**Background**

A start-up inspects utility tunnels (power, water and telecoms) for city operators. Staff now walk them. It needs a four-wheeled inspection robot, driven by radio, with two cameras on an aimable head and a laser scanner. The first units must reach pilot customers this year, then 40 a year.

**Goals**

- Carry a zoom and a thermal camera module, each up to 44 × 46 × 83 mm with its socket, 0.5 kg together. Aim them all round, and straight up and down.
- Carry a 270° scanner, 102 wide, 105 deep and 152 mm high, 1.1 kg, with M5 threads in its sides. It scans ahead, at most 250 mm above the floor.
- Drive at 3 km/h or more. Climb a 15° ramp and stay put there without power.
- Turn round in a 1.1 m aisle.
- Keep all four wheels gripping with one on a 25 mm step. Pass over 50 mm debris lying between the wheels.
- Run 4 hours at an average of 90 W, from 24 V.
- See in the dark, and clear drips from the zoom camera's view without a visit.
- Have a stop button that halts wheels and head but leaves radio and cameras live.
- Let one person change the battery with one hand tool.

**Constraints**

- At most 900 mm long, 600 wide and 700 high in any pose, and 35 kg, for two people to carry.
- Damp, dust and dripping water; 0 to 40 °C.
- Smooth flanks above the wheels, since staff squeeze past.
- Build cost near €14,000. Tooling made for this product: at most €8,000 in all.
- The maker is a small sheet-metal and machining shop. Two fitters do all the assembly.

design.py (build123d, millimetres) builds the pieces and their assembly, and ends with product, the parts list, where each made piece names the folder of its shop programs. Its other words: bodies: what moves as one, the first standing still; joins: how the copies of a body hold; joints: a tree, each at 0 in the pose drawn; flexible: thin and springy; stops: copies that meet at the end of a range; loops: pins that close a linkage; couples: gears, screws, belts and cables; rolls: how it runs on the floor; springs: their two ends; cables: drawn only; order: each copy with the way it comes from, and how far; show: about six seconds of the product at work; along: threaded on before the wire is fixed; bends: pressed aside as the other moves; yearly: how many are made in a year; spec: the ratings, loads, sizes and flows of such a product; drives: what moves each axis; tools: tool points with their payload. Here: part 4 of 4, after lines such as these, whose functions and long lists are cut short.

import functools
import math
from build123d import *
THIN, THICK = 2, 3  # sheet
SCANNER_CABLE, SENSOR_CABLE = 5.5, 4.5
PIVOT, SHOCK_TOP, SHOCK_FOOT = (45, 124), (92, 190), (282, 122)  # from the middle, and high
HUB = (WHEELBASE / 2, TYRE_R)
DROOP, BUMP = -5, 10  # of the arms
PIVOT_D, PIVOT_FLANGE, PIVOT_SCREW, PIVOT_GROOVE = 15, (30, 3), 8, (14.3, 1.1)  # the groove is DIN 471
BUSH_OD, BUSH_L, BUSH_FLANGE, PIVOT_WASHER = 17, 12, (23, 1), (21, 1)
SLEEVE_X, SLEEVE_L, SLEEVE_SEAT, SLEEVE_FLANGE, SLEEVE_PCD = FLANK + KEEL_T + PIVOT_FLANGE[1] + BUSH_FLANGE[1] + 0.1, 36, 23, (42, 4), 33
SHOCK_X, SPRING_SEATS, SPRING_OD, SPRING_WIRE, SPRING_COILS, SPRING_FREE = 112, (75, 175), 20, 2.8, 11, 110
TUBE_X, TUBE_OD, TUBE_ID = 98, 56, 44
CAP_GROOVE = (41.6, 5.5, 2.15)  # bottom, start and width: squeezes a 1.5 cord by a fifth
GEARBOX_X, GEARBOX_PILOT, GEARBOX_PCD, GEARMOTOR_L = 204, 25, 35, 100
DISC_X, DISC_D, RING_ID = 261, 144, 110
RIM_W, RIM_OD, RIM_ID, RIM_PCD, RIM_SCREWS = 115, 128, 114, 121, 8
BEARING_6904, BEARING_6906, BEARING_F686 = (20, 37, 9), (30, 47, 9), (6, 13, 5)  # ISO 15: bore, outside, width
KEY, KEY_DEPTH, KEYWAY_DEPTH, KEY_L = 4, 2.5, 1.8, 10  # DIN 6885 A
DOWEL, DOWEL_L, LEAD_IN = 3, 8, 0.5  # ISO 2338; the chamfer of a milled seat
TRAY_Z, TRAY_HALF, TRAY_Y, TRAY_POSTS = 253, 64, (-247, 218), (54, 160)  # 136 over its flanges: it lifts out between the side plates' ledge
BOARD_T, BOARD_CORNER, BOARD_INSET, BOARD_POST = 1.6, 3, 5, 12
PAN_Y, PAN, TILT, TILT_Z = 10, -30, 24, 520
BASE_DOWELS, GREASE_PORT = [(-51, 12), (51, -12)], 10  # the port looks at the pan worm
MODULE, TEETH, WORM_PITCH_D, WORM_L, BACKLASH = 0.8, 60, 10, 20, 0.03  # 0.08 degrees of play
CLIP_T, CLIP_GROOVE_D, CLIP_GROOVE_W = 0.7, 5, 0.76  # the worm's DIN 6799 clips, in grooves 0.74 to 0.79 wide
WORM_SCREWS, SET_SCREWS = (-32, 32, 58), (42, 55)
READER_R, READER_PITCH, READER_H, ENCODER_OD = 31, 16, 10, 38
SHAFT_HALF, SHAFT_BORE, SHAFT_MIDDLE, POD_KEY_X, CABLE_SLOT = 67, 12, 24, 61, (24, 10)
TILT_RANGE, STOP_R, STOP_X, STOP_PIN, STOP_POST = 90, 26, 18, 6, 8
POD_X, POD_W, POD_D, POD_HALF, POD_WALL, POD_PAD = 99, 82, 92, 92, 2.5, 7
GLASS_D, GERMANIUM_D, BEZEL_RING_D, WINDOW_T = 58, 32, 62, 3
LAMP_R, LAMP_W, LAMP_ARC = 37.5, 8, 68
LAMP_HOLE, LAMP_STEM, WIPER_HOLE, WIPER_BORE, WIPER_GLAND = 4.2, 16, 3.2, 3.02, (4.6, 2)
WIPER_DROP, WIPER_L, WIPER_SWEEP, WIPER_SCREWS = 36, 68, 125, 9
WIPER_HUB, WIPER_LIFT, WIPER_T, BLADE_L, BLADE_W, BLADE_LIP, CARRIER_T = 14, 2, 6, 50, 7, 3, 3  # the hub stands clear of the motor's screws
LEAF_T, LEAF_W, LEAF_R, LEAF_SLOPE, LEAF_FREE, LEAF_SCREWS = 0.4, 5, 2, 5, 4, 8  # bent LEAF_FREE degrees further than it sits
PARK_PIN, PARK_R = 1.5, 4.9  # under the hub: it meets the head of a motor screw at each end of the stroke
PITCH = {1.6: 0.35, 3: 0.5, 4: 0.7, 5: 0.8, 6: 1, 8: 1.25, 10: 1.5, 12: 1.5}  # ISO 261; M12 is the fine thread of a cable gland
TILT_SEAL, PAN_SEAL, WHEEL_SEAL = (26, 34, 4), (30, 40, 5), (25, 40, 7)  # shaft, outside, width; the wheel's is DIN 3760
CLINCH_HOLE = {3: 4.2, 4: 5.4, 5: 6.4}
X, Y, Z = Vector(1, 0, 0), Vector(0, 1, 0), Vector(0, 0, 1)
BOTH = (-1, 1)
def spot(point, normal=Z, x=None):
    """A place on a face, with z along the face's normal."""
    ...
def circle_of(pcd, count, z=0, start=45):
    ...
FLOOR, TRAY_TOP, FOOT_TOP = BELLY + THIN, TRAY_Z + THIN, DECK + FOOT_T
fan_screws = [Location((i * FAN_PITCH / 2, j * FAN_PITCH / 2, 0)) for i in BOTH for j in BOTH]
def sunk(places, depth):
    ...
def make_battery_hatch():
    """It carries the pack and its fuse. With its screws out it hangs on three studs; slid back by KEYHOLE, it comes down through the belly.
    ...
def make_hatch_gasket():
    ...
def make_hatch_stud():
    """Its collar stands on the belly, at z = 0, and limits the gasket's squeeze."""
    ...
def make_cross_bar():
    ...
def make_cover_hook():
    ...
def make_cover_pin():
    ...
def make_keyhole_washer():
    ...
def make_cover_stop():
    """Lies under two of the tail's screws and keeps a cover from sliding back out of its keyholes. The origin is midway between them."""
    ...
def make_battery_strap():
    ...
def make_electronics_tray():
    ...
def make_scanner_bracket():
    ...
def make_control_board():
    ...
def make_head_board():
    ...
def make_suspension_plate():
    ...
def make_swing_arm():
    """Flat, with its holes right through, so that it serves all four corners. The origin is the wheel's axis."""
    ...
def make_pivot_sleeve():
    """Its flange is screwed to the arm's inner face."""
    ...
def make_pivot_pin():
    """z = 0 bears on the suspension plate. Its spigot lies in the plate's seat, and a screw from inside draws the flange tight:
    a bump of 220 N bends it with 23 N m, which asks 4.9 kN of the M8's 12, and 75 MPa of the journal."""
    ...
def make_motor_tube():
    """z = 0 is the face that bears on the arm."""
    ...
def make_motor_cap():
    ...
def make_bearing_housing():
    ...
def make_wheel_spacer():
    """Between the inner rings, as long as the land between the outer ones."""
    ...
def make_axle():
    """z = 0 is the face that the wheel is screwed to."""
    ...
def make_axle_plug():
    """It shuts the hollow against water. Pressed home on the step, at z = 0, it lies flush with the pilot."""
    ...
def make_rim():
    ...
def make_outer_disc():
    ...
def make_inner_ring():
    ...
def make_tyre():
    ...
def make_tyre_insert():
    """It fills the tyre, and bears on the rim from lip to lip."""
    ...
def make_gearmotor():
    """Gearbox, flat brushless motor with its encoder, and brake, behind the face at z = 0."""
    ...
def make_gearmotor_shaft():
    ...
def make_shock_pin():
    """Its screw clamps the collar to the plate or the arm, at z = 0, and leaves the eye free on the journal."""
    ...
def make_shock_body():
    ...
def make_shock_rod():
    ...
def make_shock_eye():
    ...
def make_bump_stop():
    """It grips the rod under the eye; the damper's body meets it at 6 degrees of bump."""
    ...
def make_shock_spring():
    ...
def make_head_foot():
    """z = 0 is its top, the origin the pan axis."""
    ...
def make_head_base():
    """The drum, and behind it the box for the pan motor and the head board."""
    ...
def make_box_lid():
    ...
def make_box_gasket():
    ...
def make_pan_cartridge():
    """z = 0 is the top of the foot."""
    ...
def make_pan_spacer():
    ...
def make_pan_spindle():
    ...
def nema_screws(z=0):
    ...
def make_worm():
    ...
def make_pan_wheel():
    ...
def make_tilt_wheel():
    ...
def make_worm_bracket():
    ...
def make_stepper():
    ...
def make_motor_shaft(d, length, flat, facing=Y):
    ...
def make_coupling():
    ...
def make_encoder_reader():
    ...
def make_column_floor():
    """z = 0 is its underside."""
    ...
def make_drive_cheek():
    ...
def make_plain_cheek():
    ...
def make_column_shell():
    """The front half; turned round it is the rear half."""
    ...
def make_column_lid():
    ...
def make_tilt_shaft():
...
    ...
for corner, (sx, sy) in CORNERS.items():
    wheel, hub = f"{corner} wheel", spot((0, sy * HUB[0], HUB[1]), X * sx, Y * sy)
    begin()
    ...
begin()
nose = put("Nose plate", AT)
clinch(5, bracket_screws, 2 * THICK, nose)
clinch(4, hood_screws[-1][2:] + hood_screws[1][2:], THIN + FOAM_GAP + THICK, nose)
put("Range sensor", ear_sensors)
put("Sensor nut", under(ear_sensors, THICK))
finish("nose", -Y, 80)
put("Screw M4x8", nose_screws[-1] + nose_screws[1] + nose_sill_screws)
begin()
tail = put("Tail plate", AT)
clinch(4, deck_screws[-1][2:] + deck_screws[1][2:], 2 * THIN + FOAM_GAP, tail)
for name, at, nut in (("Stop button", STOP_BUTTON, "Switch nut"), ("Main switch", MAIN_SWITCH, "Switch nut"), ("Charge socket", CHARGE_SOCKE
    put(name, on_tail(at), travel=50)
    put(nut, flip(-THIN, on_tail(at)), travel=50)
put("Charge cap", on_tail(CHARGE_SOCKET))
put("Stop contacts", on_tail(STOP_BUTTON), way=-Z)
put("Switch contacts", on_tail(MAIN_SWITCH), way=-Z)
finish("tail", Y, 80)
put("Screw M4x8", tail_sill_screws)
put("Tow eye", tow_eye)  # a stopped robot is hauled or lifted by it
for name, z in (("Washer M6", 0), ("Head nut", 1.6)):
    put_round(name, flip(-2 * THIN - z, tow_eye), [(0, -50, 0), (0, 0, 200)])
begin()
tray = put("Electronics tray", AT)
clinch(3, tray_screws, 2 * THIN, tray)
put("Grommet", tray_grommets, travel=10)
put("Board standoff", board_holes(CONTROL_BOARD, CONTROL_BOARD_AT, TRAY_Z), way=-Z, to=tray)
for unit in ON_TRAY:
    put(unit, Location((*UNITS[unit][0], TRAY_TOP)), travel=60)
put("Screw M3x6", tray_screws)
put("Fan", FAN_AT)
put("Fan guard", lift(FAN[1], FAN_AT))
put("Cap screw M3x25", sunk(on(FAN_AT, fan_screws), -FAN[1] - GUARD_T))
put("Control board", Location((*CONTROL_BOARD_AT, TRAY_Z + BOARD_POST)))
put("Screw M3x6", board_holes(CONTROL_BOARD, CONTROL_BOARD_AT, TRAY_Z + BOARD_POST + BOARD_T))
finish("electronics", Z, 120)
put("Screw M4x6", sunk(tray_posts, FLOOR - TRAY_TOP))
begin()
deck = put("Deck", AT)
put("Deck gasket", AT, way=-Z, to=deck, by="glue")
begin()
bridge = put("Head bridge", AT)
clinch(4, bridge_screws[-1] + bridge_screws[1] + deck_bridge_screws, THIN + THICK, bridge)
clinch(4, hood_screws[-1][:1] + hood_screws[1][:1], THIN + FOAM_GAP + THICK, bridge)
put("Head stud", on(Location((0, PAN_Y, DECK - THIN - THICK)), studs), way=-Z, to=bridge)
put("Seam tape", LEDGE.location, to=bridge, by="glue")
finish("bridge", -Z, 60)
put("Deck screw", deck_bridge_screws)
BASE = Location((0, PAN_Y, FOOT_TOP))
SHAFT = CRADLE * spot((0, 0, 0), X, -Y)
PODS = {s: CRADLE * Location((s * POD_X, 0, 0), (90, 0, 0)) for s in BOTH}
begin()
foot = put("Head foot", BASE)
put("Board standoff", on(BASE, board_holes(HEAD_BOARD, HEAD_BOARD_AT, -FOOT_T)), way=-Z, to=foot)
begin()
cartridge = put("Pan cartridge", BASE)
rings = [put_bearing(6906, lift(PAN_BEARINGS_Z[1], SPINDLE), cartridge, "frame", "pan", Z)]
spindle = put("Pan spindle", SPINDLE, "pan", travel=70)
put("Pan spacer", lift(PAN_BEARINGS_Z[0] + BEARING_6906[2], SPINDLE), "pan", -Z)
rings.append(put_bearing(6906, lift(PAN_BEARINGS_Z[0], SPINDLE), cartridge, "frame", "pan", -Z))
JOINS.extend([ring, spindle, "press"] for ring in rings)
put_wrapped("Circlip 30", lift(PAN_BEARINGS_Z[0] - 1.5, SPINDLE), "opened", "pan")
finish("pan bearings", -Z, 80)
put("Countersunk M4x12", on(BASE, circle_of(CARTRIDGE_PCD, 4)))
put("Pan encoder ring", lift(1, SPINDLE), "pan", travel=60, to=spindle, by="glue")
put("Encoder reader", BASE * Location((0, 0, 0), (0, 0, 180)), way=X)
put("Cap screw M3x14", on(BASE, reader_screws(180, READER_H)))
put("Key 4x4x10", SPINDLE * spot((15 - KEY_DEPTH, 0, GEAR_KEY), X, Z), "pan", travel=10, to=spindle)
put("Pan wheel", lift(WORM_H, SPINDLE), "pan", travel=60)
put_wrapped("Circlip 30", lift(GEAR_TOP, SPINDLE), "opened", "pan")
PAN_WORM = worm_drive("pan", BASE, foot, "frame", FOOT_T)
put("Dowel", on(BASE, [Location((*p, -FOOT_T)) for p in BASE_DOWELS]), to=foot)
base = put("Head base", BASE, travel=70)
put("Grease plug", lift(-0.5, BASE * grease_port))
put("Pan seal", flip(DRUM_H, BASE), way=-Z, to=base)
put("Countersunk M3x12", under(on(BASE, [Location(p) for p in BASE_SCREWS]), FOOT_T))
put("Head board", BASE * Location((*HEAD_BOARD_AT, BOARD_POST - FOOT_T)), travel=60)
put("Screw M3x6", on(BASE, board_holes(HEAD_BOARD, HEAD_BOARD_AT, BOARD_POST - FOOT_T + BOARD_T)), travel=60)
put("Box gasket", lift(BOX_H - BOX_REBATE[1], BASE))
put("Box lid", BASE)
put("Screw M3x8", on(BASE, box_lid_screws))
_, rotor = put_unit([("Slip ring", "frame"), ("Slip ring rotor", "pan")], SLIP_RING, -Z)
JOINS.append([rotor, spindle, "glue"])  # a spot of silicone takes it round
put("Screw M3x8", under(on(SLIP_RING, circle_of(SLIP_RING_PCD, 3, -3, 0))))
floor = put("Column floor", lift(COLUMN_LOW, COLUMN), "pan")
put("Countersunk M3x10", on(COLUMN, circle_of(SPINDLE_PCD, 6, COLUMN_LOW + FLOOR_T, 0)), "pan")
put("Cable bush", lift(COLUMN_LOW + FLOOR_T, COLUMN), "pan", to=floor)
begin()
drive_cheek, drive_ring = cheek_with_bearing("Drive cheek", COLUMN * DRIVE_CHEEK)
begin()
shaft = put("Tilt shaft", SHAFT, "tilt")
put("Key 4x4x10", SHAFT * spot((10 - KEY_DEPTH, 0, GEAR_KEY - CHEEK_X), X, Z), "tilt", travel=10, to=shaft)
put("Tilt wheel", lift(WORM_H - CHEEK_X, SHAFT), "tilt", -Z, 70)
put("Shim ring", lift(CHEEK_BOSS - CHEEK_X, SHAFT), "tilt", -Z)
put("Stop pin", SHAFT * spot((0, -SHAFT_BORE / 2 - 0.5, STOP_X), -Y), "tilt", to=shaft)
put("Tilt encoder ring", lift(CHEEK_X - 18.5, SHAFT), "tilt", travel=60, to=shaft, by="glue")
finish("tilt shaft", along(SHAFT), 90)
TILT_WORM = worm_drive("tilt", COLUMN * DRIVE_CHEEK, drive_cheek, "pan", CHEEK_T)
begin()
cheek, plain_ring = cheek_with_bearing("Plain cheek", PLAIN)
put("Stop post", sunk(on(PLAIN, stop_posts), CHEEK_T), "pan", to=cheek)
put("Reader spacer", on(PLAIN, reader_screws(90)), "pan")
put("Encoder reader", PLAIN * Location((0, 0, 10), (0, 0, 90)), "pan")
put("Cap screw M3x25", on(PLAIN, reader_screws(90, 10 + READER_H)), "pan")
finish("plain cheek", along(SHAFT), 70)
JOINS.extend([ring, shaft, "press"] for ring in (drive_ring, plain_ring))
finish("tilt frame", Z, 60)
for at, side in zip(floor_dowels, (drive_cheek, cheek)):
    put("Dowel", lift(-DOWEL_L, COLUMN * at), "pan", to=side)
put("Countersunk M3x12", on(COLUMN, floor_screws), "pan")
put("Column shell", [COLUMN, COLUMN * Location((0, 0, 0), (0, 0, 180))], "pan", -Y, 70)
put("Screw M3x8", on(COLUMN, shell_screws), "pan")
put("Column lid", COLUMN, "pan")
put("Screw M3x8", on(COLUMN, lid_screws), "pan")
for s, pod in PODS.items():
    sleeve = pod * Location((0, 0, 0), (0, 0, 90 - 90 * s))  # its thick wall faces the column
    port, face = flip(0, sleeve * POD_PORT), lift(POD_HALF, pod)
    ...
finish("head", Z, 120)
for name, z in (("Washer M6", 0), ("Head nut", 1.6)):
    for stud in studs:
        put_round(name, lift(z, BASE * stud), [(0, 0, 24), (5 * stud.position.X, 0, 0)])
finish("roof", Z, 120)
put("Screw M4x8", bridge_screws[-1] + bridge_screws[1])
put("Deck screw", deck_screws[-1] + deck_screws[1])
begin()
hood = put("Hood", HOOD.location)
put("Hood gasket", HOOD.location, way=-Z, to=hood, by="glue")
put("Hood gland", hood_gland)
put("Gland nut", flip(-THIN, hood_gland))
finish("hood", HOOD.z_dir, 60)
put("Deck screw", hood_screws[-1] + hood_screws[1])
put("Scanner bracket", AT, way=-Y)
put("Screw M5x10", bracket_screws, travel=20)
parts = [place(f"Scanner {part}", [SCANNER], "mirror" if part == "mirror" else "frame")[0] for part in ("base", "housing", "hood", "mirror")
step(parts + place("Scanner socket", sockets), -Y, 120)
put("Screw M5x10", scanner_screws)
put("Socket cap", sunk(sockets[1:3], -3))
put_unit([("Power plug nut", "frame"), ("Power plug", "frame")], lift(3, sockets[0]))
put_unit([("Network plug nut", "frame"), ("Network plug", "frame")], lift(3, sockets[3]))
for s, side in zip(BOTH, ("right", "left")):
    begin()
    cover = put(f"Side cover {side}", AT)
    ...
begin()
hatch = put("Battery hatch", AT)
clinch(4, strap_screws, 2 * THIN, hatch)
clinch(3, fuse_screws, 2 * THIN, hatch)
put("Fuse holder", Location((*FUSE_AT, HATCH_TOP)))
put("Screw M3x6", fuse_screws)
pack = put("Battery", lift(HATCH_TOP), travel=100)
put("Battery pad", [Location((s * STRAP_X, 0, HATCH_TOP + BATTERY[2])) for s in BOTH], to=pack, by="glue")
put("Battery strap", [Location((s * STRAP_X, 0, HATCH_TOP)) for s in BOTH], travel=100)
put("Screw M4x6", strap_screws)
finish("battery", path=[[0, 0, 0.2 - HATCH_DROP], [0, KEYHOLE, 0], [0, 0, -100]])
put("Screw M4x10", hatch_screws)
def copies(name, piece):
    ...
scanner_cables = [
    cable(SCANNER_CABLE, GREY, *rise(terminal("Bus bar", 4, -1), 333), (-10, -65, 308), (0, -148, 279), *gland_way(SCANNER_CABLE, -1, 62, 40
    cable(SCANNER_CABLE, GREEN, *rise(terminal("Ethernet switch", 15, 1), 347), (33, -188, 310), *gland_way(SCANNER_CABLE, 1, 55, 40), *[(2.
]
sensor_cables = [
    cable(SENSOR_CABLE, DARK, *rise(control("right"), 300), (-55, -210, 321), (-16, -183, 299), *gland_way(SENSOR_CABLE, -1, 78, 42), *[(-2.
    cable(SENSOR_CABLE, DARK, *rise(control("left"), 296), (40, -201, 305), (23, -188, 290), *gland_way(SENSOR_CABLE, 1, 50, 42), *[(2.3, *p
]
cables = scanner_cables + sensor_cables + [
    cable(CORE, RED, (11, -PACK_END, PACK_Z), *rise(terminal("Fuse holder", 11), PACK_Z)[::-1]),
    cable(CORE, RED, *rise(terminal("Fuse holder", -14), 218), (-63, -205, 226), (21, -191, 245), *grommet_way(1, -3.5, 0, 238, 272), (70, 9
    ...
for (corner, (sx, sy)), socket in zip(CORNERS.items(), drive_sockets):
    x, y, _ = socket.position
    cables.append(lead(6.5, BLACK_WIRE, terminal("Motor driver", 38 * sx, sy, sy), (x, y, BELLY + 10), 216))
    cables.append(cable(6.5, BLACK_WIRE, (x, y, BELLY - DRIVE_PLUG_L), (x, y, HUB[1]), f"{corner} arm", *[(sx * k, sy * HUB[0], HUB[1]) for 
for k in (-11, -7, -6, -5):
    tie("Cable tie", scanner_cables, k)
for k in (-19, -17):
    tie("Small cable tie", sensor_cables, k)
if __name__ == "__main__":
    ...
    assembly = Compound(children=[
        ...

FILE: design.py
        *copies("Cover hook", make_cover_hook()),  # Cover hook
        *copies("Cover pin", make_cover_pin()),  # Cover pin
        *copies("Keyhole washer", make_keyhole_washer()),  # Keyhole washer
        *copies("Cover stop", make_cover_stop()),  # Cover stop
        *copies("Battery hatch", make_battery_hatch()),  # Battery hatch
        *copies("Hatch gasket", make_hatch_gasket()),  # Hatch gasket
        *copies("Hatch stud", make_hatch_stud()),  # Hatch stud
        *copies("Cross bar", make_cross_bar()),  # Cross bar
        *copies("Battery strap", make_battery_strap()),  # Battery strap
        *copies("Electronics tray", make_electronics_tray()),  # Electronics tray
        *copies("Scanner bracket", make_scanner_bracket()),  # Scanner bracket
        *copies("Control board", make_control_board()),  # Control board
        *copies("Head board", make_head_board()),  # Head board
        *copies("Suspension plate", make_suspension_plate()),  # Suspension plate
        *copies("Swing arm", make_swing_arm()),  # Swing arm
        *copies("Pivot sleeve", make_pivot_sleeve()),  # Pivot sleeve
        *copies("Pivot pin", make_pivot_pin()),  # Pivot pin
        *copies("Motor tube", make_motor_tube()),  # Motor tube
        *copies("Motor cap", make_motor_cap()),  # Motor cap
        *copies("Bearing housing", make_bearing_housing()),  # Bearing housing
        *copies("Wheel spacer", make_wheel_spacer()),  # Wheel spacer
        *copies("Axle", make_axle()),  # Axle
        *copies("Axle plug", make_axle_plug()),  # Axle plug
        *copies("Rim", make_rim()),  # Rim
        *copies("Outer disc", make_outer_disc()),  # Outer disc
        *copies("Inner ring", make_inner_ring()),  # Inner ring
        *copies("Shock pin", make_shock_pin()),  # Shock pin
        *copies("Shock spring", make_shock_spring()),  # Shock spring
        *copies("Head foot", make_head_foot()),  # Head foot
        *copies("Head base", make_head_base()),  # Head base
        *copies("Box lid", make_box_lid()),  # Box lid
        *copies("Box gasket", make_box_gasket()),  # Box gasket
        *copies("Pan cartridge", make_pan_cartridge()),  # Pan cartridge
        *copies("Pan spindle", make_pan_spindle()),  # Pan spindle
        *copies("Pan spacer", make_pan_spacer()),  # Pan spacer
        *copies("Worm", make_worm()),  # Worm
        *copies("Pan wheel", make_pan_wheel()),  # Pan wheel
        *copies("Tilt wheel", make_tilt_wheel()),  # Tilt wheel
        *copies("Worm bracket", make_worm_bracket()),  # Worm bracket
        *copies("Column floor", make_column_floor()),  # Column floor
        *copies("Drive cheek", make_drive_cheek()),  # Drive cheek
        *copies("Plain cheek", make_plain_cheek()),  # Plain cheek
        *copies("Column shell", make_column_shell()),  # Column shell
        *copies("Column lid", make_column_lid()),  # Column lid
        *copies("Tilt shaft", make_tilt_shaft()),  # Tilt shaft
        *copies("Pod tube", make_pod_tube()),  # Pod tube
        *copies("Pod gasket", make_pod_gasket()),  # Pod gasket
        *copies("Pod hub", make_pod_hub()),  # Pod hub
        *copies("Pod cap", make_pod_cap()),  # Pod cap
        *copies("Camera bezel", make_camera_bezel()),  # Camera bezel
        *copies("Thermal bezel", make_thermal_bezel()),  # Thermal bezel
        *copies("Camera sled", make_camera_sled()),  # Camera sled
        *copies("Wiper arm", make_wiper_arm()),  # Wiper arm
        *copies("Wiper hub", make_wiper_hub()),  # Wiper hub
        *copies("Screw M3x6", make_button_screw(3, 6)),  # Screw M3x6
        *copies("Screw M3x8", make_button_screw(3, 8)),  # Screw M3x8
        *copies("Screw M3x10", make_button_screw(3, 10)),  # Screw M3x10
        *copies("Screw M4x6", make_button_screw(4, 6)),  # Screw M4x6
        *copies("Screw M4x8", make_button_screw(4, 8)),  # Screw M4x8
        *copies("Screw M4x10", make_button_screw(4, 10)),  # Screw M4x10
        *copies("Screw M4x12", make_button_screw(4, 12)),  # Screw M4x12
        *copies("Screw M5x10", make_button_screw(5, 10)),  # Screw M5x10
        *copies("Screw M5x16", make_button_screw(5, 16)),  # Screw M5x16
        *copies("Screw M6x30", make_button_screw(6, 30)),  # Screw M6x30
        *copies("Screw M8x20", make_button_screw(8, 20)),  # Screw M8x20
        *copies("Cap screw M1.6x3", make_cap_screw(1.6, 3)),  # Cap screw M1.6x3
        *copies("Cap screw M1.6x5", make_cap_screw(1.6, 5)),  # Cap screw M1.6x5
        *copies("Cap screw M3x8", make_cap_screw(3, 8)),  # Cap screw M3x8
        *copies("Cap screw M3x10", make_cap_screw(3, 10)),  # Cap screw M3x10
        *copies("Cap screw M3x12", make_cap_screw(3, 12)),  # Cap screw M3x12
        *copies("Cap screw M3x14", make_cap_screw(3, 14)),  # Cap screw M3x14
        *copies("Cap screw M3x25", make_cap_screw(3, 25)),  # Cap screw M3x25
        *copies("Cap screw M4x10", make_cap_screw(4, 10)),  # Cap screw M4x10
        *copies("Cap screw M4x12", make_cap_screw(4, 12)),  # Cap screw M4x12
        *copies("Cap screw M4x16", make_cap_screw(4, 16)),  # Cap screw M4x16
        *copies("Countersunk M3x10", make_countersunk_screw(3, 10)),  # Countersunk M3x10
        *copies("Countersunk M3x12", make_countersunk_screw(3, 12)),  # Countersunk M3x12
        *copies("Countersunk M3x25", make_countersunk_screw(3, 25)),  # Countersunk M3x25
        *copies("Countersunk M4x12", make_countersunk_screw(4, 12)),  # Countersunk M4x12
        *copies("Countersunk M4x14", make_countersunk_screw(4, 14)),  # Countersunk M4x14
        *copies("Set screw M3x5", make_set_screw(3, 5)),  # Set screw M3x5
        *copies("Set screw M4x12", make_set_screw(4, 12)),  # Set screw M4x12
        *copies("Grease plug", make_set_screw(GREASE_PORT, 10)),  # Grease plug
        *copies("Deck screw", make_button_screw(4, 10)),  # Deck screw
        *copies("Clinch nut M3", make_clinch_nut(3)),  # Clinch nut M3
        *copies("Clinch nut M4", make_clinch_nut(4)),  # Clinch nut M4
        *copies("Clinch nut M5", make_clinch_nut(5)),  # Clinch nut M5
        *copies("Board standoff", make_ring(3, CLINCH_HOLE[3], BOARD_POST)),  # Board standoff
        *copies("Head stud", make_pin(6, 30)),  # Head stud
        *copies("Washer M6", make_ring(6.4, 12, 1.6)),  # Washer M6
        *copies("Washer M8", make_ring(8.4, 16, 1.6)),  # Washer M8
        *copies("Head nut", make_nut(6, 10, 5.2)),  # Head nut
        *copies("Lamp nut", make_nut(4, 7, 2)),  # Lamp nut
        *copies("Cap ring", make_o_ring(CAP_GROOVE[0], TUBE_ID, 1.5)),  # Cap ring
        *copies("Wiper ring", make_o_ring(3, WIPER_GLAND[0], 1)),  # Wiper ring
        *copies("Pivot washer", make_ring(PIVOT_D + 0.1, *PIVOT_WASHER)),  # Pivot washer
        *copies("Stop pin", make_pin(STOP_PIN, 24)),  # Stop pin
        *copies("Stop post", make_pin(STOP_POST, 35)),  # Stop post
        *copies("Dowel", make_pin(DOWEL, DOWEL_L)),  # Dowel
        *copies("Park pin", make_pin(PARK_PIN, 6)),  # Park pin
        *copies("Tow eye", make_eye_bolt()),  # Tow eye
        *copies("Worm clip", make_e_clip(CLIP_GROOVE_D, 11, CLIP_T, 4.1)),  # Worm clip
        *copies("Cable bush", make_cable_bush()),  # Cable bush
        *copies("Battery pad", make_battery_pad()),  # Battery pad
        *copies("Seam tape", make_seam_tape()),  # Seam tape
        *copies("Reader spacer", make_ring(3.2, 6, 10)),  # Reader spacer
        *copies("Shim ring", make_ring(20.1, 25, 1)),  # Shim ring
        *copies("Pivot bush", make_flanged_bush()),  # Pivot bush
        *copies("Key 3x3x16", make_key(3, 16)),  # Key 3x3x16
        *copies("Key 4x4x10", make_key(KEY, KEY_L)),  # Key 4x4x10
        *copies("Circlip 15", make_circlip(PIVOT_GROOVE[0], 1, 3.6, 2.2, 3.2)),  # Circlip 15
        *copies("Circlip 20", make_circlip(19, 1.2, 4, 2.6, 3.6)),  # Circlip 20
        *copies("Circlip 30", make_circlip(28.6, 1.5, 5, 3.5, 4.2)),  # Circlip 30
        *copies("Bearing 6904 outer", make_outer_race(BEARING_6904)),  # Bearing 6904 outer
        *copies("Bearing 6904 inner", make_inner_race(BEARING_6904)),  # Bearing 6904 inner
        *copies("Bearing 6906 outer", make_outer_race(BEARING_6906)),  # Bearing 6906 outer
        *copies("Bearing 6906 inner", make_inner_race(BEARING_6906)),  # Bearing 6906 inner
        *copies("Bearing F686 outer", make_outer_race(BEARING_F686, 15)),  # Bearing F686 outer
        *copies("Bearing F686 inner", make_inner_race(BEARING_F686, 0.4)),  # Bearing F686 inner
        *copies("Wheel seal", make_shaft_seal(*WHEEL_SEAL)),  # Wheel seal
        *copies("Pan seal", make_shaft_seal(*PAN_SEAL)),  # Pan seal
        *copies("Tilt seal", make_shaft_seal(*TILT_SEAL)),  # Tilt seal
        *copies("Tyre", make_tyre()),  # Tyre
        *copies("Tyre insert", make_tyre_insert()),  # Tyre insert
        *copies("Gearmotor", make_gearmotor()),  # Gearmotor
        *copies("Gearmotor shaft", make_gearmotor_shaft()),  # Gearmotor shaft
        *copies("Shock body", make_shock_body()),  # Shock body
        *copies("Shock rod", make_shock_rod()),  # Shock rod
        *copies("Shock eye", make_shock_eye()),  # Shock eye
        *copies("Bump stop", make_bump_stop()),  # Bump stop
        *copies("Motor gland", make_gland(12, 7, 15, 22, 8)),  # Motor gland
        *copies("Drive socket", make_drive_socket()),  # Drive socket
        *copies("Drive plug", make_drive_plug()),  # Drive plug
        *copies("Hood gland", make_hood_gland()),  # Hood gland
        *copies("Gland nut", make_nut(20, 26, 5)),  # Gland nut
        *copies("Grommet", make_grommet()),  # Grommet
        *copies("Tray post", make_standoff(4, 7, TRAY_Z - FLOOR - 15)),  # Tray post
        *copies("Rubber buffer", make_rubber_buffer()),  # Rubber buffer
        *copies("Tie rod", make_standoff(3, 5.5, TIE_ROD_L, 5)),  # Tie rod
        *copies("Battery", make_battery()),  # Battery
        *copies("Motor driver", make_unit("Motor driver", 12)),  # Motor driver
        *copies("Converter 12 V", make_unit("Converter 12 V", 8)),  # Converter 12 V
        *copies("Converter 5 V", make_unit("Converter 5 V", 8)),  # Converter 5 V
        *copies("Contactor", make_unit("Contactor")),  # Contactor
        *copies("Fuse holder", make_unit("Fuse holder")),  # Fuse holder
        *copies("Bus bar", make_unit("Bus bar")),  # Bus bar
        *copies("Inertial unit", make_unit("Inertial unit")),  # Inertial unit
        *copies("Computer", make_computer()),  # Computer
        *copies("Fan", make_fan()),  # Fan
        *copies("Fan guard", make_fan_guard()),  # Fan guard
        *copies("Ethernet switch", make_unit("Ethernet switch")),  # Ethernet switch
        *copies("Radio", make_unit("Radio")),  # Radio
        *copies("Stop button", make_stop_button()),  # Stop button
        *copies("Stop contacts", make_contacts(30, 38)),  # Stop contacts
        *copies("Main switch", make_main_switch()),  # Main switch
        *copies("Switch contacts", make_contacts(43, 43)),  # Switch contacts
        *copies("Switch nut", make_nut(22, 26, 4)),  # Switch nut
        *copies("Charge socket", make_charge_socket()),  # Charge socket
        *copies("Charge cap", make_charge_cap()),  # Charge cap
        *copies("Socket nut", make_nut(16, 19, 3)),  # Socket nut
        *copies("Aerial", make_aerial()),  # Aerial
        *copies("Aerial nut", make_nut(6.35, 8, 2)),  # Aerial nut
        *copies("Range sensor", make_range_sensor()),  # Range sensor
        *copies("Sensor nut", make_nut(12, 15, 3)),  # Sensor nut
        *copies("Scanner base", make_scanner_base()),  # Scanner base
        *copies("Scanner housing", make_scanner_housing()),  # Scanner housing
        *copies("Scanner hood", make_scanner_hood()),  # Scanner hood
        *copies("Scanner mirror", make_scanner_mirror()),  # Scanner mirror
        *copies("Scanner socket", make_scanner_socket()),  # Scanner socket
        *copies("Socket cap", make_socket_cap()),  # Socket cap
        *copies("Power plug nut", make_plug_nut()),  # Power plug nut
        *copies("Power plug", make_plug_body()),  # Power plug
        *copies("Network plug nut", make_plug_nut()),  # Network plug nut
        *copies("Network plug", make_plug_body()),  # Network plug
        *copies("Stepper", make_stepper()),  # Stepper
        *copies("Stepper shaft", make_motor_shaft(5, 24, 15)),  # Stepper shaft
        *copies("Coupling", make_coupling()),  # Coupling
        *copies("Pan encoder ring", make_ring(30.06, ENCODER_OD, 8)),  # Pan encoder ring
        *copies("Tilt encoder ring", make_ring(SHAFT_MIDDLE + 0.04, ENCODER_OD, 8)),  # Tilt encoder ring
        *copies("Encoder reader", make_encoder_reader()),  # Encoder reader
        *copies("Slip ring", make_slip_ring()),  # Slip ring
        *copies("Slip ring rotor", make_slip_ring_rotor()),  # Slip ring rotor
        *copies("Zoom camera", make_camera(33, 74)),  # Zoom camera
        *copies("Thermal camera", make_camera(26, 58)),  # Thermal camera
        *copies("Pod socket", make_pod_socket()),  # Pod socket
        *copies("Pod plug", make_pod_plug()),  # Pod plug
        *copies("Glass window", make_window(GLASS_D)),  # Glass window
        *copies("Germanium window", make_window(GERMANIUM_D)),  # Germanium window
        *copies("Infrared lamp", make_lamp()),  # Infrared lamp
        *copies("Wiper motor", make_wiper_motor()),  # Wiper motor
        *copies("Wiper shaft", make_motor_shaft(3, 10, 7)),  # Wiper shaft
        *copies("Cable tie", make_cable_tie(SCANNER_CABLE)),  # Cable tie
        *copies("Small cable tie", make_cable_tie(SENSOR_CABLE)),  # Small cable tie
        *copies("Wiper blade", make_wiper_blade()),  # Wiper blade
        *copies("Blade carrier", make_blade_carrier()),  # Blade carrier
    ])


# ================================================================ the product
SHEET, BAR, STAINLESS = "aluminium 5052-H32", "aluminium 6061-T6", "stainless steel 303"
BLACK, WHITE, SLATE = "#161a24 paint", "#ecebe6 paint", "#35587c paint"
TYRE = "chevron beadlock tyre 200 x 122 for a 128 rim, with foam insert"
GEARMOTOR = "brushless flat motor 24 V 80 W 4800 rpm on a 42 mm two-stage planetary gear 49:1, 100 long, Hall sensors, 500-line encoder, spring-applied brake"
SHOCK = "oil shock absorber with a threaded spring collar, 202 between 10 mm eyes, stroke 20"
STEPPER = "two-phase hybrid stepper motor, frame 42 x 34, 1.2 A from 24 V, 0.26 N m, D shaft 5"
LIDAR = "2D laser scanner 270 degrees, 25 Hz, 20 m, 24 V 10 W, with its mirror motor"
SLIP_RING_UNIT = "capsule slip ring 25 mm, 24 ways of 2 A with two Ethernet channels"
STOP = "latching emergency stop for a 22 mm hole, 30 mm mushroom, with a clip-on block of two NC contacts"
SWITCH = "rotary cam switch 0-1 for a 22 mm hole, 24 V 32 A"
WIPER_MOTOR = "micro gear motor N20 12 V 60 rpm, 0.2 N m, with a two-channel encoder"
BLADE = "wiper blade 50 long: necked silicone lip on a carrier, M1.6"


def made(folder, material, finish):
    return {"folder": folder, "material": material, "finish": finish}


def standard(name, finish="stainless steel"):
    return {"bought": name, "finish": finish}


def bought(name, material, finish, grams, *threads):
    return {"bought": name, "material": material, "finish": finish, "grams": grams, **({"threads": list(threads)} if threads else {})}


def male(d, start, end, pitch=None):
    return {"male": True, "d": d, "pitch": pitch or PITCH[d], "from": [0, 0, start], "to": [0, 0, end]}


def female(*size):
    return {**male(*size), "male": False}


def tapped(d, places, depth):
    return [{**female(d, 0, 0), "from": point(p), "to": point(p, 0, 0, -depth)} for p in places]


def point(at, *local):
    return [round(v, 3) for v in (at * Location(local or (0, 0, 0))).position]


def hinge(name, on, at, way=Z, **more):
    return {"name": name, "type": "hinge", "on": on, "moves": name, "at": point(at), "axis": [round(v, 6) for v in along(at, way)], **more}


joints = [
    hinge("pan", "frame", BASE, range=[-180 - PAN, 180 - PAN]),  # the controller's one turn; the slip ring would let it go on
    hinge("tilt", "pan", SHAFT, -Z, range=[-TILT_RANGE - TILT, TILT_RANGE - TILT]),
    hinge("wiper", "tilt", WIPER, -Z, range=[0, WIPER_SWEEP]),
    hinge("pan worm", "frame", PAN_WORM),
    hinge("tilt worm", "pan", TILT_WORM),
    hinge("mirror", "frame", SCANNER),
]
# Each spring carries 109 N at rest (10.9 N/mm, 10 pressed), 250 N at full bump, and still 34 N at full droop. Its bump stop adds 300 N: together a bump of 3 g.
# Head: a third of the stepper's 0.26 N m x 60 teeth x 0.45 for the worm; half of it at the peak.
drives = [
    {"joint": "pan", "by": ["Stepper-1", "Stepper shaft-1"], "rated": 2.3, "peak": 3.5, "speed": 30, "brake": False},
    {"joint": "tilt", "by": ["Stepper-2", "Stepper shaft-2"], "rated": 2.3, "peak": 3.5, "speed": 40, "brake": False},
    {"joint": "wiper", "by": ["Wiper motor-1", "Wiper shaft-1"], "rated": 0.1, "peak": 0.2, "speed": 300, "brake": False},
    {"joint": "mirror", "by": ["Scanner housing-1", "Scanner mirror-1"], "rated": 0.01, "peak": 0.02, "speed": 9000, "brake": False},
]
# The wiper finds its place by running gently against the stop at 0, and counts both encoder channels from there.
stops = [{"joint": "wiper", "at": end, "between": ["Park pin-1", f"Cap screw M1.6x5-{k}"]} for end, k in ((0, 2), (WIPER_SWEEP, 1))]
loops, springs = [], []

for k, (corner, (sx, sy)) in enumerate(CORNERS.items(), 1):
    across = lambda p, x: spot((sx * x, sy * p[0], p[1]), X)
    strut = PLACES["Shock body"][k - 1]
    joints += [
        hinge(f"{corner} arm", "frame", across(PIVOT, SLEEVE_X + SLEEVE_L / 2), Z * sy, range=[DROOP, BUMP]),
        hinge(f"{corner} wheel", f"{corner} arm", across(HUB, DISC_X - RIM_W / 2)),
        hinge(f"{corner} shock", "frame", across(SHOCK_TOP, SHOCK_X)),
        {**hinge(f"{corner} rod", f"{corner} shock", strut), "type": "slide"},
    ]
    loops.append({"between": [f"{corner} rod", f"{corner} arm"], "at": point(across(SHOCK_FOOT, SHOCK_X)), "axis": [1, 0, 0]})
    stops += [{"joint": f"{corner} arm", "at": end, "between": [f"Shock rod-{k}", f"Shock body-{k}"]} for end in (DROOP, BUMP)]
    springs.append({"copy": f"Shock spring-{k}", "from": [f"{corner} shock", point(strut, 0, 0, SPRING_SEATS[0])], "to": [f"{corner} rod", point(strut, 0, 0, SPRING_SEATS[1])]})
    # 80 W at 4800 rpm is 0.16 N m; x 49 x 0.85 for the gears. Turning on the spot on dry concrete asks about 5.5 N m.
    drives.append({"joint": f"{corner} wheel", "by": [f"Gearmotor-{k}", f"Gearmotor shaft-{k}"], "rated": 6.5, "peak": 12, "speed": 590, "brake": True})

product = {
    "name": "Wheeled utility tunnel inspection robot",
    "yearly": 40,
    "pieces": {
        "Belly pan": made("belly_pan", SHEET, "aluminium"),
        "Side plate left": made("side_plate_left", SHEET, "aluminium"),
        "Side plate right": made("side_plate_right", SHEET, "aluminium"),
        "Nose plate": made("nose_plate", SHEET, "aluminium"),
        "Tail plate": made("tail_plate", SHEET, "aluminium"),
        "Head bridge": made("head_bridge", SHEET, "aluminium"),
        "Deck": made("deck", SHEET, BLACK),
        "Hood": made("hood", SHEET, BLACK),
        "Deck gasket": made("deck_gasket", "foam", "black foam"),
        "Hood gasket": made("hood_gasket", "foam", "black foam"),
        "Side cover left": made("side_cover_left", "ABS", "#14161c plastic"),
        "Side cover right": made("side_cover_right", "ABS", "#14161c plastic"),
        "Cover post": made("cover_post", "ABS", "black plastic"),
        "Cover hook": made("cover_hook", "ABS", "black plastic"),
        "Cover pin": made("cover_pin", "ABS", "black plastic"),
        "Keyhole washer": made("keyhole_washer", "foam", "black foam"),
        "Cover stop": made("cover_stop", SHEET, "aluminium"),
        "Battery hatch": made("battery_hatch", SHEET, "aluminium"),
        "Hatch gasket": made("hatch_gasket", "foam", "black foam"),
        "Hatch stud": made("hatch_stud", STAINLESS, "stainless steel"),
        "Cross bar": made("cross_bar", BAR, "aluminium"),
        "Battery strap": made("battery_strap", SHEET, "aluminium"),
        "Electronics tray": made("electronics_tray", SHEET, "aluminium"),
        "Scanner bracket": made("scanner_bracket", SHEET, BLACK),
        "Control board": made("control_board", "FR4", "green plastic"),
        "Head board": made("head_board", "FR4", "green plastic"),
        "Suspension plate": made("suspension_plate", BAR, "aluminium"),
        "Swing arm": made("swing_arm", BAR, "aluminium"),
        "Pivot sleeve": made("pivot_sleeve", BAR, "aluminium"),
        "Pivot pin": made("pivot_pin", STAINLESS, "stainless steel"),
        "Motor tube": made("motor_tube", BAR, "aluminium"),
        "Motor cap": made("motor_cap", BAR, "aluminium"),
        "Bearing housing": made("bearing_housing", BAR, "aluminium"),
        "Wheel spacer": made("wheel_spacer", BAR, "aluminium"),
        "Axle": made("axle", STAINLESS, "stainless steel"),
        "Axle plug": made("axle_plug", BAR, "aluminium"),
        "Rim": made("rim", BAR, "aluminium"),
        "Outer disc": made("outer_disc", SHEET, "aluminium"),
        "Inner ring": made("inner_ring", SHEET, "aluminium"),
        "Shock pin": made("shock_pin", STAINLESS, "stainless steel"),
        "Shock spring": made("shock_spring", "spring steel", "#8fa3ad paint"),
        "Head foot": made("head_foot", BAR, WHITE),
        "Head base": made("head_base", BAR, WHITE),
        "Box lid": made("box_lid", SHEET, WHITE),
        "Box gasket": made("box_gasket", "foam", "black foam"),
        "Pan cartridge": made("pan_cartridge", BAR, "aluminium"),
        "Pan spindle": made("pan_spindle", STAINLESS, "stainless steel"),
        "Pan spacer": made("pan_spacer", BAR, "aluminium"),
        "Worm": made("worm", "alloy steel 42CrMo4", "steel"),
        "Pan wheel": made("pan_wheel", "phosphor bronze", "bronze"),
        "Tilt wheel": made("tilt_wheel", "phosphor bronze", "bronze"),
        "Worm bracket": made("worm_bracket", BAR, "aluminium"),
        "Column floor": made("column_floor", BAR, "aluminium"),
        "Drive cheek": made("drive_cheek", BAR, "aluminium"),
        "Plain cheek": made("plain_cheek", BAR, "aluminium"),
        "Column shell": made("column_shell", SHEET, WHITE),
        "Column lid": made("column_lid", SHEET, WHITE),
        "Tilt shaft": made("tilt_shaft", STAINLESS, "stainless steel"),
        "Pod tube": made("pod_tube", "aluminium 6063-T6", WHITE),
        "Pod gasket": made("pod_gasket", "silicone", "black rubber"),
        "Pod hub": made("pod_hub", BAR, WHITE),
        "Pod cap": made("pod_cap", BAR, WHITE),
        "Camera bezel": made("camera_bezel", BAR, SLATE),
        "Thermal bezel": made("thermal_bezel", BAR, SLATE),
        "Camera sled": made("camera_sled", SHEET, "aluminium"),
        "Wiper arm": {**made("wiper_arm", "stainless spring steel 301", BLACK), "flexible": True},
        "Wiper hub": made("wiper_hub", BAR, BLACK),
        "Screw M3x6": standard("ISO7380 M3x6"),
        "Screw M3x8": standard("ISO7380 M3x8"),
        "Screw M3x10": standard("ISO7380 M3x10"),
        "Screw M4x6": standard("ISO7380 M4x6"),
        "Screw M4x8": standard("ISO7380 M4x8"),
        "Screw M4x10": standard("ISO7380 M4x10"),
        "Screw M4x12": standard("ISO7380 M4x12"),
        "Screw M5x10": standard("ISO7380 M5x10"),
        "Screw M5x16": standard("ISO7380 M5x16"),
        "Screw M6x30": standard("ISO7380 M6x30"),
        "Screw M8x20": standard("ISO7380 M8x20"),
        "Cap screw M1.6x3": standard("ISO4762 M1.6x3"),
        "Cap screw M1.6x5": standard("ISO4762 M1.6x5"),
        "Cap screw M3x8": standard("ISO4762 M3x8"),
        "Cap screw M3x10": standard("ISO4762 M3x10"),
        "Cap screw M3x12": standard("ISO4762 M3x12"),
        "Cap screw M3x14": standard("ISO4762 M3x14"),
        "Cap screw M3x25": standard("ISO4762 M3x25"),
        "Cap screw M4x10": standard("ISO4762 M4x10"),
        "Cap screw M4x12": standard("ISO4762 M4x12"),
        "Cap screw M4x16": standard("ISO4762 M4x16"),
        "Countersunk M3x10": standard("ISO10642 M3x10"),
        "Countersunk M3x12": standard("ISO10642 M3x12"),
        "Countersunk M3x25": standard("ISO10642 M3x25"),
        "Countersunk M4x12": standard("ISO10642 M4x12"),
        "Countersunk M4x14": standard("ISO10642 M4x14"),
        "Set screw M3x5": standard("ISO4026 M3x5"),
        "Set screw M4x12": standard("ISO4026 M4x12"),
        "Grease plug": standard("ISO4026 M10x10"),
        "Deck screw": standard("ISO7380 M4x10", "blackened steel"),
        "Clinch nut M3": standard("CLINCH M3"),
        "Clinch nut M4": standard("CLINCH M4"),
        "Clinch nut M5": standard("CLINCH M5"),
        "Board standoff": standard("STANDOFF M3x12"),
        "Head stud": standard("STUD M6x30", "blackened steel"),
        "Washer M6": standard("ISO7089 M6"),
        "Washer M8": standard("ISO7089 M8"),
        "Head nut": standard("ISO4032 M6"),
        "Lamp nut": standard("ISO4035 M4"),
        "Cap ring": standard("ORING 41x1.5", "black rubber"),
        "Wiper ring": standard("ORING 3x1", "black rubber"),
        "Pivot washer": bought("shim ring DIN 988 15 x 21 x 1, stainless", "stainless steel 304", "stainless steel", 1.3),
        "Stop pin": standard("ISO2338 6x24"),
        "Stop post": standard("ISO2338 8x35"),
        "Dowel": standard("ISO2338 3x8"),
        "Park pin": standard("ISO2338 1.5x6"),
        "Worm clip": {**standard("DIN6799 5"), "flexible": True},
        "Tow eye": bought("eye bolt M6, 75 kg, stainless A2", "stainless steel 304", "stainless steel", 45, male(6, 0, -13)),
        "Cable bush": bought("nylon cable bush for a 15 mm hole", "PA6", "black plastic", 0.4),
        "Battery pad": bought("self-adhesive EPDM foam tape 20 x 3, 140 long", "foam", "black foam", 1.2),
        "Seam tape": bought("self-adhesive EPDM foam tape 15 x 3, 184 long", "foam", "black foam", 1.2),
        "Reader spacer": bought("aluminium spacer, plain, M3 x 10", BAR, "aluminium", 0.6),
        "Shim ring": bought("shim ring DIN 988 20 x 25 x 1", "spring steel", "steel", 1.4),
        "Pivot bush": bought("flanged plain bush 15 x 17 x 12, flange 23, plastic", "acetal (POM)", "grey plastic", 1.2),
        "Key 3x3x16": bought("parallel key DIN 6885 A 3 x 3 x 16", "steel C45", "steel", 1.1),
        "Key 4x4x10": bought("parallel key DIN 6885 A 4 x 4 x 10", "steel C45", "steel", 1.2),
        "Circlip 15": bought("shaft circlip DIN 471 15 x 1, groove 14.3 x 1.1, stainless", "stainless spring steel 301", "stainless steel", 0.7),
        "Circlip 20": bought("shaft circlip DIN 471 20 x 1.2, groove 19 x 1.3", "spring steel", "blackened steel", 1.3),
        "Circlip 30": {**bought("shaft circlip DIN 471 30 x 1.5, groove 28.6 x 1.6", "spring steel", "blackened steel", 3.3), "flexible": True},
        "Bearing 6904 outer": bought("ball bearing 6904-2RS C3, 20 x 37 x 9", "bearing steel 100Cr6", "ground steel", 25),
        "Bearing 6904 inner": bought("ball bearing 6904-2RS C3, 20 x 37 x 9", "bearing steel 100Cr6", "ground steel", 11),
        "Bearing 6906 outer": bought("ball bearing 6906-2RS C3, 30 x 47 x 9", "bearing steel 100Cr6", "ground steel", 31),
        "Bearing 6906 inner": bought("ball bearing 6906-2RS C3, 30 x 47 x 9", "bearing steel 100Cr6", "ground steel", 16),
        "Bearing F686 outer": bought("flanged ball bearing F686, 6 x 13 x 5, extended inner ring", "bearing steel 100Cr6", "ground steel", 2.2),
        "Bearing F686 inner": bought("flanged ball bearing F686, 6 x 13 x 5, extended inner ring", "bearing steel 100Cr6", "ground steel", 0.9),
        "Wheel seal": bought("rotary shaft seal 25 x 40 x 7, NBR", "rubber NBR", "black rubber", 12),
        "Pan seal": bought("rotary shaft seal 30 x 40 x 5, NBR", "rubber NBR", "black rubber", 6),
        "Tilt seal": bought("rotary shaft seal 26 x 34 x 4, NBR", "rubber NBR", "black rubber", 3),
        "Tyre": bought(TYRE, "rubber NR", "#9db3b8 rubber", 430),
        "Tyre insert": bought(TYRE, "foam", "grey foam", 60),
        "Gearmotor": bought(GEARMOTOR, "steel C45", "black paint", 640, *tapped(4, circle_of(GEARBOX_PCD, 4), 8)),
        "Gearmotor shaft": bought(GEARMOTOR, "steel C45", "ground steel", 25),
        "Shock body": bought(SHOCK, BAR, "#8fa3ad paint", 60),
        "Shock rod": bought(SHOCK, "steel C45", "chrome", 20, male(5, SPRING_SEATS[1] - 4, SPRING_SEATS[1] + 8)),
        "Shock eye": bought("shock absorber eye with spring seat, M5, 10 mm pin", BAR, "aluminium", 10, female(5, SPRING_SEATS[1] - 4, SPRING_SEATS[1] + 10)),
        "Bump stop": bought("bump stop 13 x 11 for a 6 mm rod, microcellular polyurethane rubber", "rubber", "black rubber", 0.8),
        "Motor gland": standard("GLAND M12", "grey plastic"),
        "Drive socket": bought("sealed hybrid panel socket M16, 3 pins of 10 A and 11 for signals and brake", "PBT-GF30", "black plastic", 9, male(16, 0, -10, 1), male(16, 3, 11, 1)),
        "Drive plug": bought("sealed hybrid cable plug M16, keyed, 3 pins of 10 A and 11 for signals and brake", "PBT-GF30", "black plastic", 14, female(16, 4, 11, 1)),
        "Hood gland": bought("cable gland M20 with a four-hole seal", "PA6", "black plastic", 11, male(20, 0, -9, 1.5)),
        "Gland nut": bought("gland lock nut M20 x 1.5", "PA6", "black plastic", 2, female(20, 0, 5, 1.5)),
        "Grommet": bought("rubber grommet for a 20 mm hole, 20 x 15, 2 mm panel", "rubber", "black rubber", 2),
        "Tray post": bought("hexagon standoff M4 x 70, tapped both ends", BAR, "aluminium", 7, female(4, 0, 12), female(4, 70, 58)),
        "Rubber buffer": bought("rubber buffer mount 15 x 15 M4, stud 10 mm and tapped hole", "rubber NR", "black rubber", 7, male(4, 0, -10), female(4, 15, 10.5)),  # rubber between two steel ends
        "Tie rod": bought("hexagon standoff M3 x 156, male and female", BAR, "aluminium", 11, male(3, 0, -5), female(3, TIE_ROD_L, TIE_ROD_L - 12)),
        "Battery": bought("lithium-ion battery pack 24 V 20 Ah with protection board, thermistor and a fused charge port", "ABS", "blue plastic", 3200),  # cells in a plastic case
        "Motor driver": bought("dual brushless motor driver 24 V 2 x 10 A, CAN, Hall and encoder inputs, brake outputs", BAR, "black paint", 180),
        "Converter 12 V": bought("DC-DC converter 24 V to 12 V 6 A", BAR, "aluminium", 70),
        "Converter 5 V": bought("DC-DC converter 24 V to 5 V 5 A", BAR, "aluminium", 60),
        "Contactor": bought("two-pole DC contactor 24 V 40 A, coil 24 V 2 W", "PBT-GF30", "black plastic", 95),
        "Fuse holder": bought("fuse holder with 30 A fuse, 32 V", "PBT-GF30", "red plastic", 25),
        "Bus bar": bought("two-pole fused distribution block 24 V 40 A", "PBT-GF30", "grey plastic", 60),
        "Inertial unit": bought("inertial measuring unit 5 V 0.3 W, USB", BAR, "orange paint", 20),
        "Computer": bought("computer 12 V 20 W in a finned case", BAR, "dark grey paint", 560, *tapped(3, sunk(fan_screws, -COMPUTER_TOP), 11)),
        "Fan": bought("axial fan 50 x 50 x 15, 12 V 1.5 W, 21 m3/h", "PBT-GF30", "black plastic", 31),
        "Fan guard": bought("finger guard for a 50 mm fan", "PA6", "black plastic", 1.5),
        "Ethernet switch": bought("five-port Ethernet switch 5 V 2 W", BAR, "blue paint", 70),
        "Radio": bought("Wi-Fi radio 5 V 4 W", BAR, "aluminium", 70),
        "Stop button": bought(STOP, "PA6", "red plastic", 23, male(22, 0, -8, 1.5)),
        "Stop contacts": bought(STOP, "PA6", "grey plastic", 28),
        "Main switch": bought(SWITCH, "PA6", "black plastic", 20, male(22, 0, -8, 1.5)),
        "Switch contacts": bought(SWITCH, "PA6", "grey plastic", 70),
        "Switch nut": bought("panel nut M22 x 1.5", "PA6", "black plastic", 2, female(22, 0, 4, 1.5)),
        "Charge socket": bought("circular connector GX16, 2 pins, panel socket", "zinc", "chrome", 12, male(16, 0, -10, 1), male(16, 2, 8, 1)),
        "Charge cap": bought("sealing screw cap for a GX16 socket", "PA6", "black plastic", 2, female(16, 2, 8, 1)),
        "Socket nut": bought("panel nut M16 x 1", "brass C360", "chrome", 3, female(16, 0, 3, 1)),
        "Aerial": bought("hinged whip aerial 2.4 GHz on an SMA bulkhead socket", "ABS", "black plastic", 16, male(6.35, 0, -9, 0.7)),
        "Aerial nut": bought("SMA panel nut 1/4-36", "brass C360", "brass", 0.5, female(6.35, 0, 2, 0.7)),
        "Range sensor": bought("ultrasonic range sensor M12, 5 V 0.1 W", "PBT-GF30", "black plastic", 10, male(12, 0, -16, 1)),
        "Sensor nut": bought("panel nut M12 x 1", "PA6", "black plastic", 1, female(12, 0, 3, 1)),
        "Scanner base": bought(LIDAR, "aluminium A380", "#14161c paint", 150),
        "Scanner housing": bought(LIDAR, "aluminium A380", "#e4e2dc paint", 740, *tapped(5, scanner_threads, 9)),
        "Scanner hood": bought(LIDAR, "PC", "#101218 plastic", 110),
        "Scanner mirror": bought(LIDAR, BAR, "chrome", 60),
        "Scanner socket": bought(LIDAR, "brass C360", "chrome", 10, male(12, 3, 11, 1)),
        "Socket cap": bought("screw cap for an M12 socket", "brass C360", "chrome", 6, female(12, 0, 8, 1)),
        "Power plug nut": bought("M12 power plug, A-coded, 5 pins", "zinc", "chrome", 7, female(12, 0, 8, 1)),
        "Power plug": bought("M12 power plug, A-coded, 5 pins", "TPU", "#5fd0b8 plastic", 8),
        "Network plug nut": bought("M12 Ethernet plug, D-coded, 4 pins", "zinc", "chrome", 7, female(12, 0, 8, 1)),
        "Network plug": bought("M12 Ethernet plug, D-coded, 4 pins", "TPU", "#1c2540 plastic", 8),
        "Stepper": bought(STEPPER, "electrical steel M400-50A", "black paint", 216, *tapped(3, nema_screws(), 4.5)),
        "Stepper shaft": bought(STEPPER, STAINLESS, "ground steel", 4),
        "Coupling": bought("rigid shaft coupling 16 x 25, bores 5 and 6, for two M3 set screws", BAR, "aluminium", 12, *tapped(3, [spot((0, 8, z), Y) for z in SET_SCREWS], 5.5)),
        "Pan encoder ring": bought("magnet ring 30 x 38 x 8 for an absolute encoder", "mild steel S235", "blackened steel", 22),
        "Tilt encoder ring": bought("magnet ring 24 x 38 x 8 for an absolute encoder", "mild steel S235", "blackened steel", 35),
        "Encoder reader": bought("absolute magnetic encoder read head, 14 bit, SSI over RS-422, 5 V 0.2 W", "PBT-GF30", "blue plastic", 7),
        "Slip ring": bought(SLIP_RING_UNIT, "PBT-GF30", "black plastic", 45),
        "Slip ring rotor": bought(SLIP_RING_UNIT, "PBT-GF30", "brass", 12),
        "Zoom camera": bought("zoom network camera block 1920 x 1080, 12 V 4 W", BAR, "black paint", 190, *tapped(3, sunk(camera_screws, THIN), 6)),
        "Thermal camera": bought("thermal network camera core 384 x 288, 12 V 2 W", BAR, "black paint", 140, *tapped(3, sunk(camera_screws, THIN), 6)),
        "Pod socket": bought("wire-to-wire socket, 2 x 7 ways at 1.25, with adhesive pad", "PA6", "white plastic", 0.5),
        "Pod plug": bought("wire-to-wire plug, 2 x 7 ways at 1.25, keyed", "PA6", "white plastic", 0.4),
        "Glass window": bought("glass window 58 x 3, coated", "glass", "clear", 20),
        "Germanium window": bought("germanium window 32 x 3, hard coated", "glass", "#0b0710 plastic", 13),
        "Infrared lamp": bought("infrared LED lamp 12 V 1 W behind a black filter, with gasket and M4 stem", "PC", "#0b0710 plastic", 3, *[{**thread, "male": True} for thread in tapped(4, [Location((0, LAMP_R, -WINDOW_T))], LAMP_STEM - WINDOW_T)]),
        "Wiper motor": bought(WIPER_MOTOR, "steel C45", "steel", 13, *tapped(1.6, [Location((s * WIPER_SCREWS / 2, 0, 0)) for s in BOTH], 2.5)),
        "Wiper shaft": bought(WIPER_MOTOR, STAINLESS, "ground steel", 1),
        "Cable tie": {**bought("nylon cable tie 2.5 wide", "PA6", "white plastic", 0.2), "flexible": True},
        "Small cable tie": {**bought("nylon cable tie 2.5 wide, short", "PA6", "white plastic", 0.2), "flexible": True},
        "Wiper blade": bought(BLADE, "silicone", "black rubber", 0.3),
        "Blade carrier": bought(BLADE, "PA6-GF30", "black plastic", 1.5, *tapped(1.6, sunk([blade_screw], LEAF_T), CARRIER_T)),
    },
    "bodies": BODIES,
    "joins": JOINS,
    "joints": joints,
    "drives": drives,
    "stops": stops,
    "loops": loops,
    "springs": springs,
    "bends": [[f"Bump stop-{k}", f"Shock body-{k}"] for k in range(1, len(CORNERS) + 1)],
    "couples": [
        {"follows": "pan worm", "drive": "pan", "ratio": -TEETH, "between": ["Worm-1", "Pan wheel-1"]},
        {"follows": "tilt worm", "drive": "tilt", "ratio": TEETH, "between": ["Worm-2", "Tilt wheel-1"]},
    ],
    "rolls": {"along": [0, -1, 0], "wheels": [[f"{corner} wheel", f"Tyre-{k}"] for k, corner in enumerate(CORNERS, 1)]},
    "tools": [{"on": "Camera bezel-1", "at": point(PODS[-1], 0, 0, POD_HALF), "payload_kg": 0.5}],
    "cables": cables,
    "order": STEPS[0],
    "show": [
        {"move": {"roll": 500, "pan": -PAN, "tilt": -TILT, "mirror": 720}, "seconds": 1.6},
        {"move": {"pan": 120, "tilt": 35, "mirror": 1260}, "seconds": 1.2},
        {"move": {"wiper": WIPER_SWEEP, "mirror": 1440}, "seconds": 0.5},
        {"move": {"wiper": 0, "tilt": -55, "mirror": 1800}, "seconds": 0.9},
        {"move": {"roll": 900, "pan": -70, "tilt": 10, "mirror": 2520}, "seconds": 1.8},
    ],
    "spec": {
        "grams": 26000,
        "volts": 24,
        "watts": 90,
        "run_hours": 4,
        "loads": [{"on": "Axle-1", "newtons": 220, "way": [0, 0, 1]}, {"joint": "front right wheel", "newton_metres": 12}],  # a bump of 3 g; the peak torque
    },
}
